Packers and store clerks mark cartons and papers with lot, batch and price codes that change several times a day. They need a hand stamp that prints a whole line of eleven changeable characters in one press. It is inked on a separate pad with water-based ink, used indoors, and may stay on one setting for months.

Places 1 and 4 carry A to M; places 5 and 6 carry N to Z. Places 2, 8 and 11 carry the figures, point, hyphen and slash; places 3, 7 and 9 carry the figures, point, $ and ¢. Place 10 carries the figures, ¼, ½ and ¾. Any place can be left blank. The user sets each place by hand, without inky fingers, and can feel which way the line reads. Worn characters must be replaceable without scrapping the stamp.

The customers' pads have felt 120 mm long, level with the rim of the tray.

| Need | Target or limit |
|---|---|
| Character height | 3/8 in trade size (9.5 mm) |
| Inked line | fits the 120 mm felt |
| Body of the stamp | at least 3 mm off the paper |
| Finger to inked characters while setting | at least 4 mm |
| Force to change a character | 2 to 8 N at the finger |
| Press for an even print | 80 N or less |
| Heaviest press, no lasting bend | 250 N, straight down |
| Rocked onto one end, no lasting bend | 70 N sideways at the top |
| Height × width × depth | 210 × 145 × 70 mm at most |
| Mass | 800 g at most |
| Volume | 10,000 a year |
| Works cost | USD 40 at most |

**Design reasoning**

**Fourteen stations in each place**

Every place needs thirteen characters and a blank. A 9.5 mm character needs room above and below it, so I step the stations by 13.2 mm. Fourteen steps make 185 mm of carrier per place.

The first question is what carries the characters. The finger must stay 4 mm from the ink, so it needs a rim outside the type. On a solid type wheel that rim would reach the paper before the type does. An endless rubber band solves this: it runs round a drum at the top and a fixed bridge at the bottom, and the finger rim stays high above the paper.

| Choice | Alternative | Why it loses |
|---|---|---|
| Band round drum and bridge | Solid type wheel | A rim outside the type hits the paper |
| One 2 mm disc per wheel | A disc on both sides of each band | Pitch grows from 10 to 12 mm; the line becomes 125 mm, longer than the felt |
| Ribs on the band click into a groove | A pawl and spring per wheel | 22 more pieces a stamp, against the cost aim |
| Acetal wheels | Steel discs | Eleven discs of 58.5 × 2 mm weigh 460 g instead of 84 g; the stamp would pass 1 kg |
| Channel bridge | Flat strip, 14.5 × 1.5 mm | About 920 MPa at 250 N with the bands' pull |

**Drum, rim and axle height**

The drum has nine flats, 18.2 mm from its axis, so one character is 40° of the wheel. Five blocks lie on it at a time. The other nine run down the sides and under the bridge, which sets the axle 60 mm above the type plane as drawn.

The wheel is 58.5 mm across. On the drum, the fitted type reaches 24.1 mm from the axis at its corners, so the rim stands 5.1 mm beyond it.

**The band is the only spring**

Each block has a cross rib 1.1 mm high on its back. The ribs mesh with flutes in the drum, so the wheel drives the band like a sprocket. Under the bridge one rib drops into a groove and holds the setting.

The band is moulded 0.6 mm smaller all round than its path, which makes it 2π × 0.6 = 3.8 mm short. Cooling shrinkage adds about 1 mm and axle play takes 0.2 mm. At an estimated 0.9 N/mm, the pull is 0.9 × 4.6 ≈ 4 N. A heat-set polyester lining helps the rubber to keep this pull through months on one setting.

The bands are drawn as moulded. Once stretched on, they stand 0.6 mm further out, and the type face lies 5.4 mm from the bridge.

**Fitting eleven places across the felt**

Each wheel takes 9.9 mm: a 2 mm disc and a 7.9 mm drum for a 7.6 mm band. Six wheels have their disc on the left and five on the right. Two drums therefore meet between places 6 and 7, where a 2 mm spacer parts the bands and keeps the pitch even. Two more spacers keep the outer wheels off the legs. Between legs 116 mm apart this leaves 116 − 108.9 − 6 = 1.1 mm of play. The printed line is 10 × 9.97 + 5.2 = 105 mm long.

**Keeping the finger off the bands**

Between places 6 and 7 the rims stand 18 mm apart. A 50 mm spacer there would be only 0.9 mm proud of the type, so the middle one is as large as the rims, 58.5 mm.

Below the axle the bands run out past the rims. A guard in front and one behind slope with them, from axle height to 6 mm above the paper. The type runs 24.6 mm from the axle and the guard's outer face 31.2 mm, so the finger stays 6.6 mm off. A block halfway round the bridge's corner rides on its 1.1 mm rib and reaches 16.8 + √(8.75² + 4.75²) = 26.8 mm: that leaves 4.4 mm, or 3.9 mm if the guard bows, so the guards must move out by about 1 mm.

Each guard is 1.2 mm aluminium. Pressed with 8 N in the middle it bows about 0.5 mm, and the rims are 0.75 mm away. The pair weighs 48 g; in steel it would weigh 140 g and break the mass limit. A lug at each end is screwed to the leg, one higher than the other, so the guard can't turn.

**Carrying the press to the type**

The force goes from the handle through the frame's top, down two legs and into the bridge's end tongues. The axle carries only the bands and the finger.

- *Frame top.* Flat 28 × 2.5 mm sheet would see 250 × 116 / 4 / 29.2 = 248 MPa. DC01 may yield from about 140 MPa, and even HC260LA, from 260 MPa, would have hardly any margin. Two sloping lips bring the stress down to about 50 MPa.
- *Bridge.* Press and bands push it up with 250 + 88 = 338 N, so the bending moment is 338 × 118.5 / 8 = 5,000 N·mm. The 11 mm high channel sees about 65 MPa and sags about 0.07 mm. Its 10 mm flat backs the whole character.
- *Tongues.* Each is 10 × 1.5 mm. If the leg bears at its outer face, the stress is 169 × 3.5 / 3.75 = 158 MPa, more than soft DC01 may stand. Frame and bridge are therefore of HC260LA.
- *Axle.* Eleven bands with two strands of 4 N pull with 88 N. On a 6.8 mm shank that is 88 × 116 / 8 / 30.9 = 41 MPa.

The bands pull the bridge up into notches in the feet, so it needs no fastener. Its turned-up tabs locate it sideways.

**A handle that shows the reading direction**

The frame's top is 97 mm high, which leaves 1.25 mm between the wheel rims and the handle screw's head. The height limit then leaves room for a 92 mm handle with a 62 mm knob. A flat on the knob faces the user, and two pegs raised from the frame stop the handle from turning.

**Materials and processes at 10,000 stamps**

| Piece | Material | Process | What it asks of the shape |
|---|---|---|---|
| Frame | HC260LA, 2.5 mm, chromed | Progressive die; lips on a brake; four M3 holes tapped | One thickness, reliefs where bends meet |
| Bridge | HC260LA, 1.5 mm, chromed | Progressive die; flanges formed over a mandrel | Flanges end before the tongues; groove with sloping sides |
| Spacer, 2 of 50 mm and 1 of 58.5 mm | DC01, 2 mm, nickelled | Compound die for each size | Flat, one hole |
| Guard, 2 | EN AW-5754, 1.2 mm, painted | Blanked and bent | Lugs bend outside the sheet's ends, so they need no reliefs |
| Axle | C10C, nickelled | Cold headed, slotted, drilled, tapped | Small rounded head |
| Wheel, 11 | Acetal | Injection moulded | Cored drum, draft along the axis |
| Band, 11 | Natural rubber | Compression moulded over the lining | Sloping type shoulders |
| Handle | Beech, painted | Turned, milled, drilled | Round profile, grain along the axis |

Natural rubber suits the water-based ink. The lining, the M4 × 8 axle screw, the four M3 × 5 guard screws and the 4.8 × 38 tapping screw are bought.

**Assembly from the handle down**

1. Screw the handle to the empty frame from below; the wheels will later cover this screw.
2. Thread the bands onto the bridge and push a drum into each. Slip the middle spacer between places 6 and 7 now; it is too tall to pass under the frame's lip later.
3. Lift this stack until the tongues enter the notches.
4. Space the wheels with a comb under the rims and slip in the two outer spacers.
5. Raise the comb to stretch the bands, and push the axle in from the right until it butts on the left leg.
6. Hold the axle by its slot and tighten its screw through the left leg. The axle head stays 0.3 mm clear of the right leg, so the screw cannot squeeze the wheels.
7. Take the comb away, set one guard on the legs from the front and one from the back, and drive two screws into each.

**Check against the brief**

| Target | Verdict |
|---|---|
| Characters | Met: 9.5 mm, thirteen and a blank in each place |
| Line on felt | Met: 105 mm |
| Clear of the paper | Met: the feet are lowest, 4.3 mm up with bands fitted |
| Finger to ink | To be tested above the axle, where the finger works: the rims and the middle spacer stand 5.1 mm beyond the type, but a fingertip 16 mm wide sinks 8 − √(8² − 4²) = 1.1 mm between them, 8 mm apart, which leaves 4.0 mm and no margin; if that fails, the rims must grow. Met below it on the straight bands, where they run out past the rim: the guards keep the finger 31.2 − 24.6 = 6.6 mm off. Missed on paper halfway round the bridge's corner, where 3.9 mm is left once the guard bows: the guards must move out by about 1 mm, and the rest of that swing must still be drawn |
| Setting force | To be tested: estimated at 6 to 8 N, with no margin; harder rubber or a short band may exceed it, and the ribs must then be lower |
| Even print at 80 N | To be tested: the blocks may bow, leaving faces about 0.3 mm apart until the rubber gives; if 80 N doesn't close that gap, the blocks must be thicker |
| 250 N press | To be tested: the tongues see up to 158 MPa if the legs bear at their outer faces. Soft DC01 might not stand that, so frame and bridge are of HC260LA, which yields from 260 MPa; its tight bends and the groove are to be tried, and made rounder if they crack |
| 70 N rocking | Missed on paper, at the bridge's tongue. If one leg takes it all, its bend sees 70 × 80 / 29.2 ≈ 190 MPa, which soft DC01 may not stand; the 260 MPa of HC260LA covers it. The tongue below goes past that: its tab adds 70 × 7.5 / 3.75 = 140 MPa to the 158 MPa of a full press, 298 MPa in all, and rocking puts more of the press on that tongue. The bridge needs thicker sheet, to be worked out for that load |
| Size | Met: 190 × 129 × 64 mm, the depth being over the guards |
| Mass | Not shown: 785 g as drawn with guards and larger spacer; heavy beech could use up most of the 15 g left, and sheet at the thick end of its tolerance the rest. The thicker bridge that rocking calls for would add about 15 g in 2 mm sheet, so the handle must be slimmer |
| Replaceable characters | Not shown until the comb is drawn: take off the guards by their four screws, undo the axle screw and draw the axle; refitting needs the comb, which isn't in the model yet and must be supplied to whoever changes bands |
| Reading direction by feel | Met: flat on the knob |
| Months on one setting | To be tested: the bands lose some pull with age; if the click goes slack, the lining must be stronger |
| 10,000 a year | Dies and moulds are chosen for it; output to be tested |
| Cost | Not costed; every piece must be priced against the USD 40 before release. Served by ribs instead of pawls, one-piece wheels and a one-blank frame; the guards, their screws and a second size of spacer add to it |

Two more weak spots stay open until wheels are tried: if they wobble, the bore needs less draft; if they crack, a narrower band must make room for a fillet. Mould draft opens the wheel's play on the axle from 0.2 mm at the disc to 0.37 mm at the other end. The corner between drum and disc stays sharp, because the band runs 0.2 mm from the disc and would ride up on a fillet.

design.py (build123d, millimetres) builds the pieces and their assembly, and ends with product, the parts list, where each made piece names the folder of its shop programs. Its other words: bodies: what moves as one, the first standing still; joins: how the copies of a body hold; joints: a tree, each at 0 in the pose drawn; holds_by: the pair that keeps a setting, or hand, or load; order: each copy with the way it comes from, and how far; show: about six seconds of the product at work; stands: false if it is held, hung or bolted down; bends: pressed aside as the other moves; carries: the load of its use; yearly: how many are made in a year; spec: the ratings, loads, sizes and flows of such a product.

FILE: design.py
"""Eleven-band hand stamp: ribbed rubber type bands run round fluted thumbwheel drums and under a grooved steel bridge."""
import re
from functools import cache
from math import cos, radians, sin, sqrt, tan

from build123d import *


# Type and bands
CHAR_H, STROKE, RELIEF, SHOULDER = 9.5, 0.9, 2, 12  # the shoulder slopes by so many degrees
FRACTION, FINE_STROKE = 0.38, 0.6  # size and stroke of a fraction's small figures
DOT_D = 1.5  # the decimal point
BAND_W, WEB_T, BLOCK_T, WEB_R = 7.6, 1.5, 2.8, 0.5  # thicknesses count from the drum and the bridge
BLOCK_L, CHAR_PITCH = 10.4, 13.2  # even all round, with no lap seam
RAIL_W, RAIL_L, RAIL_H = 0.5, 7, 0.2  # low ridges along each block's slit edges
BLOCKS = 14  # 13 characters and a blank that prints a space
RIB_H, RIB_R, RIB_CREST = 1.1, 1.5, 1  # a cross rib behind each block meshes with the drum and clicks into the bridge
# A band is cured on a mandrel 3.8 mm (2%) shorter than its way, and its rubber shrinks as it cools. Stretched onto drum and
# bridge, at 0.9 N a mm, it pulls with 4 N. The lining goes into the mould unstretched.
FIT = 0.6  # the mandrel lies so far inside the way all round; a band is drawn as moulded, so far into drum and bridge
LINING_T, LINING_ROUND, LINING_PULL = 1.2, 199, 2.4  # thickness, free length (over lands and ribs), and N at 2% of stretch

# Wheels, spacers and axle
LEFT, RIGHT = 6, 5  # wheels on each side of the middle spacer
WHEEL_D, WHEEL_W, DISC_T, TEETH, NOTCH_D = 58.5, 9.9, 2, 72, 1.6
FLATS, FLUTE_R, FLUTE_EDGE = 9, RIB_R + 0.1, 0.3  # the drum has a flat for each block and a flute for its rib
DRUM_WALL, HUB_D, SPOKE_T = 1.6, 10.5, 1.2
POCKET_R, ROOT_R, DRAFT = 1, 0.6, 0.5
SPACER_D, SPACER_T = 50, DISC_T  # as thick as a disc, which evens the line's pitch and fills the frame
BORE, SHEET_HOLE = 7, 7.1  # moulded in the wheels; punched in the right leg and the spacers
AXLE_D, AXLE_Z, LEAD_IN = BORE - 0.2, 60, 0.4
HEAD_D, HEAD_H, HEAD_R = 8, 4.5, 1.5
HEAD_GAP = 0.3  # the head stands clear of the right leg, so the screw doesn't draw the legs in on the wheels
SLOT_W, SLOT_DEPTH = 1.2, 1.5  # holds the axle while its screw is turned
THREAD_D, THREAD_L, CORE_D, CORE_L = 4, 10, 3.3, 12.5  # M4 in the axle's end
END_SCREW_L, END_HEAD_D, END_HEAD_H = 8, 8, 3.1  # ISO 7045 M4

# Frame
FRAME_W, FRAME_T, TOP_Z = 121, 2.5, 97
TOP_W, LEG_BEND_R = 28, 1.5  # the top's flat width
LIP_R, LIP_ANGLE, LIP_L, SEAM = 2.5, 60, 9.5, 0.3
CHEEK_R, EAR_Y, FOOT_Y = 25, 24.5, 9.5  # the leg's half widths
EAR_Z, FOOT_Z, EDGE_R = 84.5, 3.7, 1.5
NECK_ANGLE, WAIST_ANGLE = 50, -40  # where the round cheek ends, about the axle
NECK_L, WAIST_L = 3.5, 2  # the tangents that leave it there
SCREW_HOLE = 5.3
END_HOLE = 4.3  # ISO 273 fine for the axle's M4 screw, in the left leg
PEG_D, PEG_H, PEG_X = 4, 1.5, 7.5  # half-sheared pegs that keep the handle from turning

# Guards, in front of the bands and behind: measured from the axle, square to the sheet (R) or up its slope
GUARD_R, GUARD_T, GUARD_LEAN = 30, 1.2, 13  # clear of the rims, sloping with the bands
GUARD_TOP, GUARD_L, GUARD_CORNER_R, GUARD_BEND_R = 7, 55.5, 3, 1
LUG_R, LUG_MID, LUG_L = 13, -31, 23  # a lug at each end lies on the leg
GUARD_SCREW_R, GUARD_SCREW_UP = 17.5, (-38, -24)  # left and right at two heights, so that the guard can't turn
GUARD_HOLE = 3.2  # ISO 273 fine
GUARD_THREAD_D, GUARD_SCREW_L, GUARD_HEAD_D, GUARD_HEAD_H = 3, 5, 5.6, 2.4  # ISO 7045 M3

# Bridge
BRIDGE_L, BRIDGE_H, BRIDGE_T, BRIDGE_R = 114, 11, 1.5, 0.75
BRIDGE_W = 14.5  # its flat backs a character's whole height, and the webs lie on its corners
GROOVE_L, GROOVE_W, GROOVE_R = 110, 2.4, 0.75  # floor and edge of the embossed groove that seats the ribs
TAB_L, TAB_R, TAB_ANGLE, TAB_GAP = 6, 3, 97, 0.2  # the tabs lean in to the legs

# Handle: corners of the turned profile as (radius, height, rounding)
HANDLE_H = 92
KNOB = [(13.5, 0, 4), (17, 12, 24), (14.5, 27.5, 35), (15.5, 42.5, 22), (31, 58, 20), (31, 88, 12), (14, HANDLE_H, 50)]
FLAT_Y, FLAT_Z, FLAT_LEAN, FLAT_EDGE = 23, 50, 5, 1.5
PILOT_D, PILOT_L, SOCKET_D, SOCKET_L = 3.6, 38, 4.3, 2  # for the screw and the pegs
SCREW_D, SCREW_L, SCREW_HEAD_D, SCREW_HEAD_H = 4.8, 38, 9.1, 4

ON_BASE = (Align.CENTER, Align.CENTER, Align.MIN)
BRIDGE_Z = RELIEF + BLOCK_T
CORNER_R = BRIDGE_R + BRIDGE_T
TONGUE_W = BRIDGE_W - 2 * CORNER_R
FORK_W, FORK_Z = TONGUE_W + 0.4, BRIDGE_Z + BRIDGE_T
TAB_X = FRAME_W / 2 + TAB_GAP  # where the tab's bend begins
LEG_X = FRAME_W / 2 - FRAME_T  # inner face
TOP_X = LEG_X - LEG_BEND_R  # where the leg's bend begins
LEG_Z = TOP_Z - FRAME_T - LEG_BEND_R  # and where it ends
END_PLAY = 2 * LEG_X - (LEFT + RIGHT) * WHEEL_W - 3 * SPACER_T  # 1.1, for the scatter of fourteen widths and two bends
PLAY = END_PLAY / (LEFT + RIGHT + 4)  # at each face
PITCH = WHEEL_W + PLAY
SHANK_L = 2 * LEG_X + FRAME_T + HEAD_GAP  # the axle butts on the left leg, and its screw clamps that leg to it
HOLE_Z = AXLE_Z + (SHEET_HOLE - AXLE_D) / 2  # the bands pull axle and screw to the bottom of the legs' holes
GUARD_FACE = Plane((0, 0, AXLE_Z), x_dir=(1, 0, 0), z_dir=Vector(0, -1, 0).rotate(Axis.X, GUARD_LEAN))  # through the axle
GUARD_SCREWS = [GUARD_FACE.location * Location((side * FRAME_W / 2, up, GUARD_SCREW_R), (0, 90 * side, 0))
                for side, up in zip((-1, 1), GUARD_SCREW_UP)]  # the front guard's, on the legs' outer faces
GUARD_TURNS = [Location((0, 0, 0), (0, 0, turn)) for turn in (0, 180)]  # front and back
STEP = 360 / FLATS  # degrees of a wheel from one character to the next
CORNERS_R = (CHAR_PITCH - CORNER_R * radians(STEP)) / 2 / sin(radians(STEP / 2))  # to the centres of the drum's corners
DRUM_R = CORNERS_R * cos(radians(STEP / 2)) + CORNER_R  # to its flats
# Centres of the corners that a band runs round, as (y, z) from the axle: the bridge's two, then the drum's six
CORNERS = [*[(side * TONGUE_W / 2, BRIDGE_Z + CORNER_R - AXLE_Z) for side in (-1, 1)],
           *[(CORNERS_R * sin(radians(n * STEP / 2)), CORNERS_R * cos(radians(n * STEP / 2))) for n in range(5, -6, -2)]]
MIDDLE_X = (LEFT - RIGHT) * PITCH / 2
SIDES = [-1] * LEFT + [1] * RIGHT
WHEEL_X = [MIDDLE_X + side * (SPACER_T / 2 + n * PITCH) for side, n in zip(SIDES, [*range(LEFT, 0, -1), *range(1, RIGHT + 1)])]
BAND_X = [x - side * (PITCH + DISC_T) / 2 for side, x in zip(SIDES, WHEEL_X)]

# The raised type is the tool's working face. Strokes run between points xy of a 4 x 8 grid:
# - is straight, ) and ( are bowls clockwise and anticlockwise, ] and [ are shallow curves.
CURVES = {")": 2, "(": -2, "]": 12, "[": -12}
FONT = {
    "A": "00-28-40 13-33", "B": "24-04 08-00-20(24(28-08", "C": "42)02-06)46", "D": "00-08-28)46-42)20-00",
    "E": "40-00-08-48 04-34", "F": "00-08-48 04-34", "G": "24-44-42)02-06)46", "H": "00-08 40-48 04-44",
    "I": "20-28", "J": "48-42)02", "K": "00-08 48-04-40", "L": "08-00-40", "M": "00-08-23-48-40",
    "N": "00-08-40-48", "O": "02-06)46-42)02", "P": "00-08-28)24-04", "Q": "02-06)46-42)02 22-40",
    "R": "00-08-28)24-04 24-40", "S": "02(42(24)06)46", "T": "08-48 28-20", "U": "08-02(42-48", "V": "08-20-48",
    "W": "08-00-25-40-48", "X": "00-48 08-40", "Y": "08-24-48 24-20", "Z": "08-48-00-40",
    "1": "17-28-20", "2": "06)46]00-40", "3": "06)46)24)42)02", "4": "30-38-02-42", "5": "48-08-04-24)42)02",
    "6": "38[02(42(02", "7": "08-48[10", "8": "24(28(24)20)24", "9": "10[46(06(46", "0": "02-06)46-42)02",
    "$": "02(42(24)06)46 20-28", "¢": "42)02-04)44 20-28", "-": "04-44", "/": "00-48",
    "₄": "40-48-02-52",  # wider, so that its eye stays open in a fraction
}
FRACTIONS = {"¼": "1₄", "½": "12", "¾": "3₄"}

# Each band from the printing block up the front and down the back; bands of one kind share one setting
ROWS = {
    "Band A-M": "CDEFGHIJKLM AB",
    "Band N-Z": "OPQRSTUVWXYZ N",
    "Figure band": "4567890.-/ 123",
    "Price band": "567890¢$. 1234",
    "Fraction band": "890¼½¾1 234567",
}
PLACES = {"Band A-M": (0, 3), "Band N-Z": (4, 5), "Figure band": (1, 7, 10), "Price band": (2, 6, 8), "Fraction band": (9,)}


@cache
def character(sign, size=1):
    """One character in mirror image, standing on z = 0: a rib with sloping shoulders along each stroke."""
    unit = size * (CHAR_H - STROKE) / 8
    width, spread = STROKE if size == 1 else FINE_STROKE, 2 * RELIEF * tan(radians(SHOULDER))
    ribs = []
    if sign == ".":
        ribs = [Pos(0, (CHAR_H - DOT_D) / 2) * Cone((DOT_D + spread) / 2, DOT_D / 2, RELIEF, align=ON_BASE)]
    if sign in FRACTIONS:
        above, below = (character(figure, FRACTION) for figure in FRACTIONS[sign])
        apart = (CHAR_H - FINE_STROKE) / 2 - 4 * FRACTION * unit
        ribs = [Pos(0, -apart) * above, character("-", 2 * FRACTION), Pos(0, apart) * below]
    for stroke in FONT.get(sign, "").split():
        points = [Vector(int(x) - 2, 4 - int(y)) for x, y in re.findall(r"(\d)(\d)", stroke)]
        for a, way, b in zip(points, stroke[2::3], points[1:]):
            with BuildLine() as line:
                if r := CURVES.get(way):
                    SagittaArc(a * unit, b * unit, -unit * r * (1 - sqrt(1 - (b - a).dot(b - a) / (2 * r) ** 2)))
                else:
                    Line(a * unit, b * unit)
            with BuildSketch() as foot:
                SlotArc(line.edge(), width + spread)
            ribs.append(extrude(foot.sketch, RELIEF, taper=SHOULDER))
    with BuildPart() as part:
        add(ribs)
    return part.part


def loop(out):
    """What the band's way round bridge and drum encloses, so far outside them."""
    with BuildSketch() as way:
        Polygon(*CORNERS, align=None)
        offset(amount=CORNER_R + out)
    return way.face()


@cache
def seats():
    """The middle of each block's back, y outward: at even steps from under the bridge up the front, each on a straight."""
    way = loop(0).outer_wire()
    printing = way.param_at_point((0, BRIDGE_Z - AXLE_Z))
    steps = [(printing - k / BLOCKS) % 1 for k in range(BLOCKS)]
    return [Plane(way @ s, x_dir=-(way % s), z_dir=(0, 0, 1)).location for s in steps]


def ribbed():
    """What the band's back encloses as moulded: the shorter loop, with a rib behind each block."""
    with BuildSketch() as way:
        add(loop(-FIT))
        with Locations(seats()), Locations((0, RIB_R - RIB_H - FIT)):
            SlotCenterToCenter(RIB_CREST, 2 * RIB_R, mode=Mode.SUBTRACT)
    return way.face()


def make_lining():
    with BuildPart() as lining:  # stretch cloth that faces the band's back and ribs
        with BuildSketch(Plane.YZ):
            offset(ribbed(), LINING_T)
            add(ribbed(), mode=Mode.SUBTRACT)
        extrude(amount=BAND_W / 2, both=True)
    return lining.part


def make_band(row):
    """Fourteen like blocks, flat on back and face, joined by thin webs; a character stands on each but the blank one."""
    tops = [Plane.YZ.location * seat * Plane.ZX.offset(BLOCK_T).location for seat in seats()]
    signs = [top * character(sign) for top, sign in zip(tops, row) if sign != " "]
    with BuildPart() as band:
        with BuildSketch(Plane.YZ):
            add(loop(WEB_T))
            with Locations(seats()):
                Rectangle(BLOCK_L, BLOCK_T, align=(Align.CENTER, Align.MIN))
            offset(amount=WEB_R)  # out and back rounds the webs' roots
            offset(amount=-WEB_R)
            offset(ribbed(), LINING_T, mode=Mode.SUBTRACT)
        extrude(amount=BAND_W / 2, both=True)
        with Locations(tops), GridLocations(BAND_W - RAIL_W, 0, 2, 1):
            Box(RAIL_W, RAIL_L, RAIL_H, align=ON_BASE)
        add(signs)
    return band.part


def make_band_a_m():
    return make_band(ROWS["Band A-M"])


def make_band_n_z():
    return make_band(ROWS["Band N-Z"])


def make_figure_band():
    return make_band(ROWS["Figure band"])


def make_price_band():
    return make_band(ROWS["Price band"])


def make_fraction_band():
    return make_band(ROWS["Fraction band"])


def make_wheel():
    with BuildPart() as wheel:
        with BuildSketch():  # toothed disc
            Circle(WHEEL_D / 2)
            with PolarLocations(WHEEL_D / 2 + NOTCH_D / 8, TEETH, start_angle=180 / TEETH):
                Circle(NOTCH_D / 2, mode=Mode.SUBTRACT)
        extrude(amount=DISC_T)
        with BuildSketch(Plane.XY.offset(DISC_T)) as drum:  # a sprocket for the band
            RegularPolygon(DRUM_R, FLATS, major_radius=False, rotation=STEP / 2)
            fillet(drum.vertices(), CORNER_R)
            with PolarLocations(DRUM_R + RIB_R - RIB_H, FLATS):
                SlotCenterToCenter(RIB_CREST, 2 * FLUTE_R, rotation=90, mode=Mode.SUBTRACT)
            fillet(drum.vertices().group_by(lambda v: Vector(v).length, tol_digits=3)[1], FLUTE_EDGE)  # the flutes' mouths
        extrude(amount=WHEEL_W - DISC_T)
        draft(wheel.faces().group_by(Axis.Z)[-2], Plane.XY.offset(DISC_T), DRAFT)
        with BuildSketch(Plane.XY.offset(WHEEL_W)) as pockets:  # cored out between hub and spokes
            RegularPolygon(DRUM_R - DRUM_WALL, FLATS, major_radius=False, rotation=STEP / 2)
            Circle(HUB_D / 2, mode=Mode.SUBTRACT)
            with PolarLocations(DRUM_R + RIB_R - RIB_H, FLATS):
                SlotCenterToCenter(RIB_CREST, 2 * (FLUTE_R + DRUM_WALL), rotation=90, mode=Mode.SUBTRACT)
                Rectangle(DRUM_R, SPOKE_T, align=(Align.MAX, Align.CENTER), mode=Mode.SUBTRACT)
            fillet(pockets.vertices(), POCKET_R)
        extrude(amount=DISC_T - WHEEL_W, taper=2 * DRAFT, mode=Mode.SUBTRACT)
        floors = wheel.faces(Select.LAST).filter_by(Plane.XY).group_by(Axis.Z)[0]
        fillet(floors.edges(), ROOT_R)
        Cone(BORE / 2, BORE / 2 + WHEEL_W * tan(radians(DRAFT)), WHEEL_W, align=ON_BASE, mode=Mode.SUBTRACT)
    return wheel.part


def make_spacer(d=SPACER_D):
    with BuildPart() as spacer:
        with BuildSketch():
            Circle(d / 2)
            Circle(SHEET_HOLE / 2, mode=Mode.SUBTRACT)
        extrude(amount=SPACER_T / 2, both=True)
    return spacer.part


def make_middle_spacer():
    """As large as the rims, to hold the finger off the type where two drums meet."""
    return make_spacer(WHEEL_D)


def make_axle():
    """Slotted head on top, tapped end on z = 0; it draws out for a change of bands."""
    with BuildPart() as axle:
        Cylinder(AXLE_D / 2, SHANK_L, align=ON_BASE)
        chamfer(axle.edges().sort_by(Axis.Z)[0], LEAD_IN)
        with Locations((0, 0, SHANK_L)):
            Cylinder(HEAD_D / 2, HEAD_H, align=ON_BASE)
        fillet(axle.edges().sort_by(Axis.Z)[-1], HEAD_R)
        with Locations((0, 0, SHANK_L + HEAD_H)):
            Box(HEAD_D, SLOT_W, 2 * SLOT_DEPTH, mode=Mode.SUBTRACT)
        Cylinder(CORE_D / 2, CORE_L, align=ON_BASE, mode=Mode.SUBTRACT)
        Cylinder(THREAD_D / 2, THREAD_L, align=ON_BASE, mode=Mode.SUBTRACT)
    return axle.part


def leg_corners():
    """Half a leg below its bend as (y, z, rounding): an ear that closes the lip's end, a round cheek, a taper to the foot."""
    shoulder = EAR_Y - (LEG_Z - EAR_Z) / tan(radians(LIP_ANGLE))
    reach = CHEEK_R * tan(radians(NECK_ANGLE - WAIST_ANGLE) / 2)
    neck, cheek, waist = (Vector(0, AXLE_Z) + Vector(CHEEK_R, along).rotate(Axis.Z, angle)
                          for angle, along in ((NECK_ANGLE, NECK_L), (WAIST_ANGLE, reach), (WAIST_ANGLE, -WAIST_L)))
    return [(shoulder, LEG_Z, 2 * EDGE_R), (EAR_Y, EAR_Z, EDGE_R), (neck.X, neck.Y, EDGE_R),
            (cheek.X, cheek.Y, CHEEK_R), (waist.X, waist.Y, EDGE_R), (FOOT_Y, FOOT_Z, EDGE_R)]


def make_frame():
    corners = leg_corners()
    with BuildPart() as frame:
        with Locations((0, 0, TOP_Z - FRAME_T / 2)):
            top = Box(2 * TOP_X, TOP_W, FRAME_T)
        # the lip's bend stops short of the leg's, as a corner relief
        revolve(top.faces().sort_by(Axis.Y)[0], Axis((0, -TOP_W / 2, TOP_Z - FRAME_T - LIP_R), (1, 0, 0)), LIP_ANGLE)
        root = frame.faces().filter_by(GeomType.PLANE).sort_by(Axis.Y)[0]
        with BuildSketch(Plane(root.center(), x_dir=(1, 0, 0), z_dir=root.normal_at())):
            Rectangle(2 * (LEG_X - SEAM), FRAME_T)
        extrude(amount=LIP_L)
        mirror(about=Plane.XZ)
        revolve(top.faces().sort_by(Axis.X)[-1], Axis((TOP_X, 0, LEG_Z), (0, 1, 0)), 90)
        with BuildSketch(Plane.YZ.offset(LEG_X)):
            with BuildLine():
                FilletPolyline((0, LEG_Z), *[c[:2] for c in corners], (0, FOOT_Z), radius=[c[2] for c in corners])
                mirror(about=Plane.YZ)
            make_face()
            with Locations((0, FOOT_Z)):
                Rectangle(FORK_W, 2 * (FORK_Z - FOOT_Z), mode=Mode.SUBTRACT)
        extrude(amount=FRAME_T)
        mirror(about=Plane.YZ)
        for side, d in ((-1, END_HOLE), (1, SHEET_HOLE)):
            with Locations(Plane((side * FRAME_W / 2, 0, HOLE_Z), z_dir=(side, 0, 0))):
                Hole(d / 2, FRAME_T)
        with Locations((0, 0, TOP_Z)):
            Hole(SCREW_HOLE / 2, FRAME_T)
        with Locations([turn * place for turn in GUARD_TURNS for place in GUARD_SCREWS]):
            Hole(GUARD_THREAD_D / 2, FRAME_T)  # tapped for the guards
        with Locations((-PEG_X, 0, TOP_Z), (PEG_X, 0, TOP_Z)):
            Cylinder(PEG_D / 2, PEG_H, align=ON_BASE)
            with Locations((0, 0, -FRAME_T)):
                Cylinder(PEG_D / 2, PEG_H, align=ON_BASE, mode=Mode.SUBTRACT)
    return frame.part


def make_bridge():
    """A channel that backs the printing row; its tongues lie in the legs' forks and turn up outside them."""
    with BuildPart() as bridge:
        with BuildSketch(Plane.YZ):
            with Locations((0, BRIDGE_H)):
                RectangleRounded(BRIDGE_W, 2 * BRIDGE_H, CORNER_R)
                RectangleRounded(BRIDGE_W - 2 * BRIDGE_T, 2 * (BRIDGE_H - BRIDGE_T), BRIDGE_R, mode=Mode.SUBTRACT)
            split(bisect_by=Plane.XZ.offset(-BRIDGE_H), keep=Keep.TOP)
        extrude(amount=BRIDGE_L / 2)
        tongue = Box(TAB_X, TONGUE_W, BRIDGE_T, align=(Align.MIN, Align.CENTER, Align.MIN))
        heel = Axis((TAB_X, 0, CORNER_R), (0, -1, 0))
        revolve(tongue.faces().sort_by(Axis.X)[-1], heel, TAB_ANGLE)
        lean = Plane(heel.position, x_dir=(1, 0, 0), z_dir=(0, 0, -1)).rotated((0, -TAB_ANGLE, 0))
        with BuildSketch(lean.offset(BRIDGE_R)) as tab:
            Rectangle(TAB_L, TONGUE_W, align=(Align.MIN, Align.CENTER))
            fillet(tab.vertices().group_by(Axis.X)[-1], TAB_R)
        extrude(amount=BRIDGE_T)
        mirror(about=Plane.YZ)
        for z, mode in ((BRIDGE_T, Mode.ADD), (0, Mode.SUBTRACT)):  # the embossed groove
            with BuildSketch(Plane.XY.offset(z)):
                SlotOverall(GROOVE_L + 2 * RIB_H, GROOVE_W + 2 * RIB_H)
            extrude(amount=RIB_H, taper=45, mode=mode)
        fillet(bridge.faces().sort_by(Axis.Z)[0].inner_wires()[0].edges(), GROOVE_R)
    return bridge.part

def make_guard():
    """A flat sheet in front of the bands; a lug at each end bends back on to the leg."""
    with BuildPart() as guard:
        with BuildSketch(Plane(GUARD_FACE.origin, x_dir=(1, 0, 0), z_dir=GUARD_FACE.y_dir).offset(LUG_MID)):
            with Locations((0, -LUG_R)):
                RectangleRounded(FRAME_W + 2 * GUARD_T, 2 * (GUARD_R + GUARD_T - LUG_R), GUARD_BEND_R + GUARD_T)
                RectangleRounded(FRAME_W, 2 * (GUARD_R - LUG_R), GUARD_BEND_R, mode=Mode.SUBTRACT)
            split(bisect_by=Plane.XZ.offset(LUG_R), keep=Keep.TOP)
        extrude(amount=LUG_L / 2, both=True)
        fillet(guard.edges().filter_by(Axis.X).group_by(SortBy.LENGTH)[0], EDGE_R)  # the lugs' corners
        with BuildSketch(GUARD_FACE.offset(GUARD_R)):
            with Locations((0, GUARD_TOP - GUARD_L / 2)):
                RectangleRounded(FRAME_W - 2 * GUARD_BEND_R, GUARD_L, GUARD_CORNER_R)
        extrude(amount=GUARD_T)
        with Locations(GUARD_SCREWS):
            Cylinder(GUARD_HOLE / 2, GUARD_T, align=ON_BASE, mode=Mode.SUBTRACT)
    return guard.part


def make_guard_screw():
    with BuildPart() as screw:
        Cylinder(GUARD_HEAD_D / 2, GUARD_HEAD_H, align=ON_BASE)
        fillet(screw.edges().sort_by(Axis.Z)[-1], HEAD_R)
        Cylinder(GUARD_THREAD_D / 2, GUARD_SCREW_L, align=(Align.CENTER, Align.CENTER, Align.MAX))
        chamfer(screw.edges().sort_by(Axis.Z)[0], LEAD_IN)
    return screw.part


def knob_profile():
    with BuildLine() as profile:
        FilletPolyline((0, 0), *[corner[:2] for corner in KNOB], (0, HANDLE_H), radius=[corner[2] for corner in KNOB])
    return profile.wire()


def make_handle():
    profile = knob_profile()
    flat = Plane((0, -FLAT_Y, FLAT_Z), z_dir=Vector(0, -1, 0).rotate(Axis.X, -FLAT_LEAN))
    with BuildPart() as handle:
        with BuildSketch(Plane.XZ):
            with BuildLine():
                add(profile)
                Line((0, HANDLE_H), (0, 0))
            make_face()
        revolve(axis=Axis.Z)
        split(bisect_by=flat, keep=Keep.BOTTOM)  # the flat tells the hand which way the line reads
        fillet(handle.faces().filter_by(flat)[0].edges(), FLAT_EDGE)  # sanded round
        Cylinder(PILOT_D / 2, PILOT_L, align=ON_BASE, mode=Mode.SUBTRACT)
        with Locations((-PEG_X, 0), (PEG_X, 0)):
            Cylinder(SOCKET_D / 2, SOCKET_L, align=ON_BASE, mode=Mode.SUBTRACT)
    return handle.part


def make_screw():
    with BuildPart() as screw:  # pan head tapping screw
        Cylinder(SCREW_HEAD_D / 2, SCREW_HEAD_H, align=ON_BASE)
        fillet(screw.edges().sort_by(Axis.Z)[-1], 1.7)
        Cylinder(SCREW_D / 2, SCREW_L, align=(Align.CENTER, Align.CENTER, Align.MAX))
        chamfer(screw.edges().sort_by(Axis.Z)[0], 1.9)
    return screw.part


def make_axle_screw():
    with BuildPart() as screw:
        Cylinder(END_HEAD_D / 2, END_HEAD_H, align=ON_BASE)
        fillet(screw.edges().sort_by(Axis.Z)[-1], HEAD_R)
        Cylinder(THREAD_D / 2, END_SCREW_L, align=(Align.CENTER, Align.CENTER, Align.MAX))
        chamfer(screw.edges().sort_by(Axis.Z)[0], LEAD_IN)
    return screw.part


if __name__ == "__main__":
    wheel, spacer, lining = make_wheel(), make_spacer(), make_lining()
    guard, guard_screw = make_guard(), make_guard_screw()
    band_a_m, band_n_z, figure_band, price_band = make_band_a_m(), make_band_n_z(), make_figure_band(), make_price_band()
    on_axle = [Location((x, 0, AXLE_Z)) for x in BAND_X]
    end_x = LEG_X - PLAY - SPACER_T / 2
    assembly = Compound(children=[
        Location((0, 0, 0)) * make_frame(),  # Frame-1
        Location((0, 0, TOP_Z)) * make_handle(),  # Handle-1
        Location((0, 0, TOP_Z - FRAME_T), (180, 0, 0)) * make_screw(),  # Screw-1
        Location((0, 0, BRIDGE_Z)) * make_bridge(),  # Bridge-1
        Location((-LEG_X, 0, AXLE_Z), (0, 90, 0)) * make_axle(),  # Axle-1
        Location((-FRAME_W / 2, 0, AXLE_Z), (0, -90, 0)) * make_axle_screw(),  # Axle screw-1
        *[turn * guard for turn in GUARD_TURNS],  # Guard
        *[turn * place * Location((0, 0, GUARD_T)) * guard_screw for turn in GUARD_TURNS for place in GUARD_SCREWS],  # Guard screw
        Location((MIDDLE_X, 0, AXLE_Z), (0, 90, 0)) * make_middle_spacer(),  # Middle spacer-1
        *[Location((x, 0, AXLE_Z), (0, 90, 0)) * spacer for x in (-end_x, end_x)],  # Spacer
        *[Location((x, 0, AXLE_Z), (0, -90 * side, 90 - 90 * side)) * wheel for x, side in zip(WHEEL_X, SIDES)],  # Wheel
        *[place * lining for place in on_axle],  # Lining
        *[on_axle[k] * band_a_m for k in PLACES["Band A-M"]],  # Band A-M
        *[on_axle[k] * band_n_z for k in PLACES["Band N-Z"]],  # Band N-Z
        *[on_axle[k] * figure_band for k in PLACES["Figure band"]],  # Figure band
        *[on_axle[k] * price_band for k in PLACES["Price band"]],  # Price band
        *[on_axle[k] * make_fraction_band() for k in PLACES["Fraction band"]],  # Fraction band
    ])

BANDS = {k + 1: f"{name}-{n}" for name, places in PLACES.items() for n, k in enumerate(places, 1)}


def thread_on(n):
    """A band goes over the bridge's end and is lifted into the groove; its wheel's drum goes into the band."""
    side = SIDES[n - 1]
    return [{"put": [f"@band {n}"], "path": [[0, 0, -RIB_R], [90 * side, 0, 0]]},
            {"put": [f"Wheel-{n}"], "from": [side, 0, 0], "travel": 90}]


product = {
    "name": "Eleven-band hand stamp",
    "yearly": 10000,
    "pieces": {
        "Frame": {"folder": "frame", "material": "steel HC260LA", "finish": "chrome"},
        "Bridge": {"folder": "bridge", "material": "steel HC260LA", "finish": "chrome"},
        "Guard": {"folder": "guard", "material": "aluminium EN AW-5754", "finish": "#101220 paint"},
        "Guard screw": {"bought": f"ISO7045 M{GUARD_THREAD_D}x{GUARD_SCREW_L}", "finish": "nickel"},
        "Middle spacer": {"folder": "middle_spacer", "material": "steel DC01", "finish": "nickel"},
        "Spacer": {"folder": "spacer", "material": "steel DC01", "finish": "nickel"},
        "Axle": {"folder": "axle", "material": "cold-heading steel C10C", "finish": "nickel"},
        "Axle screw": {"bought": f"ISO7045 M{THREAD_D}x{END_SCREW_L}", "finish": "nickel"},
        "Handle": {"folder": "handle", "material": "beech", "finish": "#101220 paint"},
        "Wheel": {"folder": "wheel", "material": "acetal (POM)", "finish": "#9a9eb6 plastic"},
        "Lining": {"bought": f"tubular heat-set polyester knit {LINING_T} thick, {LINING_ROUND} round, {LINING_PULL} N a band at 2%",
                   "material": "fabric", "finish": "#30344a fabric", "grams": 1.2},
        **{name: {"folder": re.sub(r"\W", "_", name.lower()), "material": "rubber NR", "finish": "#707ea2 rubber"} for name in ROWS},
        "Screw": {"bought": f"TAPPING {SCREW_D}x{SCREW_L}"},
    },
    "bodies": {"frame": ["Frame-1"], **{f"wheel {n}": [f"Wheel-{n}"] for n in sorted(BANDS)}},
    # The bridge has no join: the stretched bands hold it up in the legs' forks.
    "joins": [[band, f"Lining-{n}", "overmould"] for n, band in BANDS.items()],
    "joints": [{"name": f"set {n}", "type": "hinge", "on": "frame", "moves": f"wheel {n}", "at": [x, 0, AXLE_Z],
                "axis": [1, 0, 0], "holds_by": [f"Lining-{n}", f"Wheel-{n}"]} for n, x in enumerate(BAND_X, 1)],
    "bends": [[f"Lining-{n}", f"Wheel-{n}"] for n in sorted(BANDS)],
    "order": [
        {"put": ["Frame-1"]},
        {"put": ["Handle-1"], "from": [0, 0, 1], "travel": 20},
        {"put": ["Screw-1"], "from": [0, 0, -1], "travel": 130},
        *[{"group": f"band {n}", "steps": [{"put": [f"Lining-{n}"]}, {"put": [band], "from": [1, 0, 0], "travel": 10}]}
          for n, band in sorted(BANDS.items())],
        {"group": "stack", "steps": [
            {"put": ["Bridge-1"]},
            *[step for n in range(LEFT, 0, -1) for step in thread_on(n)],
            *[step for n in range(LEFT + 1, LEFT + RIGHT + 1) for step in thread_on(n)],
            {"put": ["Middle spacer-1"], "from": [0, -1, 0], "travel": 60}]},  # too tall to pass under the frame's lip
        {"put": ["@stack"], "from": [0, 0, -1], "travel": 100},
        # A comb under the rims spaces the wheels, carries the spacers and lifts all into line for the axle
        {"put": ["Spacer-1", "Spacer-2"], "from": [0, -1, 0], "travel": 60},
        {"put": ["Axle-1"], "from": [1, 0, 0], "travel": 135},
        {"put": ["Axle screw-1"], "from": [-1, 0, 0], "travel": 15},
        {"put": ["Guard-1"], "from": [0, -1, 0], "travel": 40},
        {"put": ["Guard-2"], "from": [0, 1, 0], "travel": 40},
        {"put": ["Guard screw-1", "Guard screw-4"], "from": [-1, 0, 0], "travel": 10},
        {"put": ["Guard screw-2", "Guard screw-3"], "from": [1, 0, 0], "travel": 10},
    ],
    "show": [{"move": {f"set {n}": STEP * steps for n, steps in moves.items()}, "seconds": 1.5}
             for moves in ({1: 5, 4: -3}, {2: -4, 5: 3, 8: 6}, {3: 3, 6: -5, 10: 4}, {7: -3, 9: 5, 11: 9})],
    "carries": [{"on": ["Handle-1"], "newtons": 250}],
    "stands": False,  # held in the hand
    "spec": {"size": [130, 64, 189], "grams": 785, "loads": [
        {"on": "Handle-1", "newtons": 70, "way": [1, 0, 0], "at": [0, 0, TOP_Z + HANDLE_H]},  # rocked onto one end of the line
        {"on": "Axle-1", "newtons": 200, "way": [0, 0, -1], "at": [0, 0, AXLE_Z]}]},  # eleven bands at over twice their pull
}
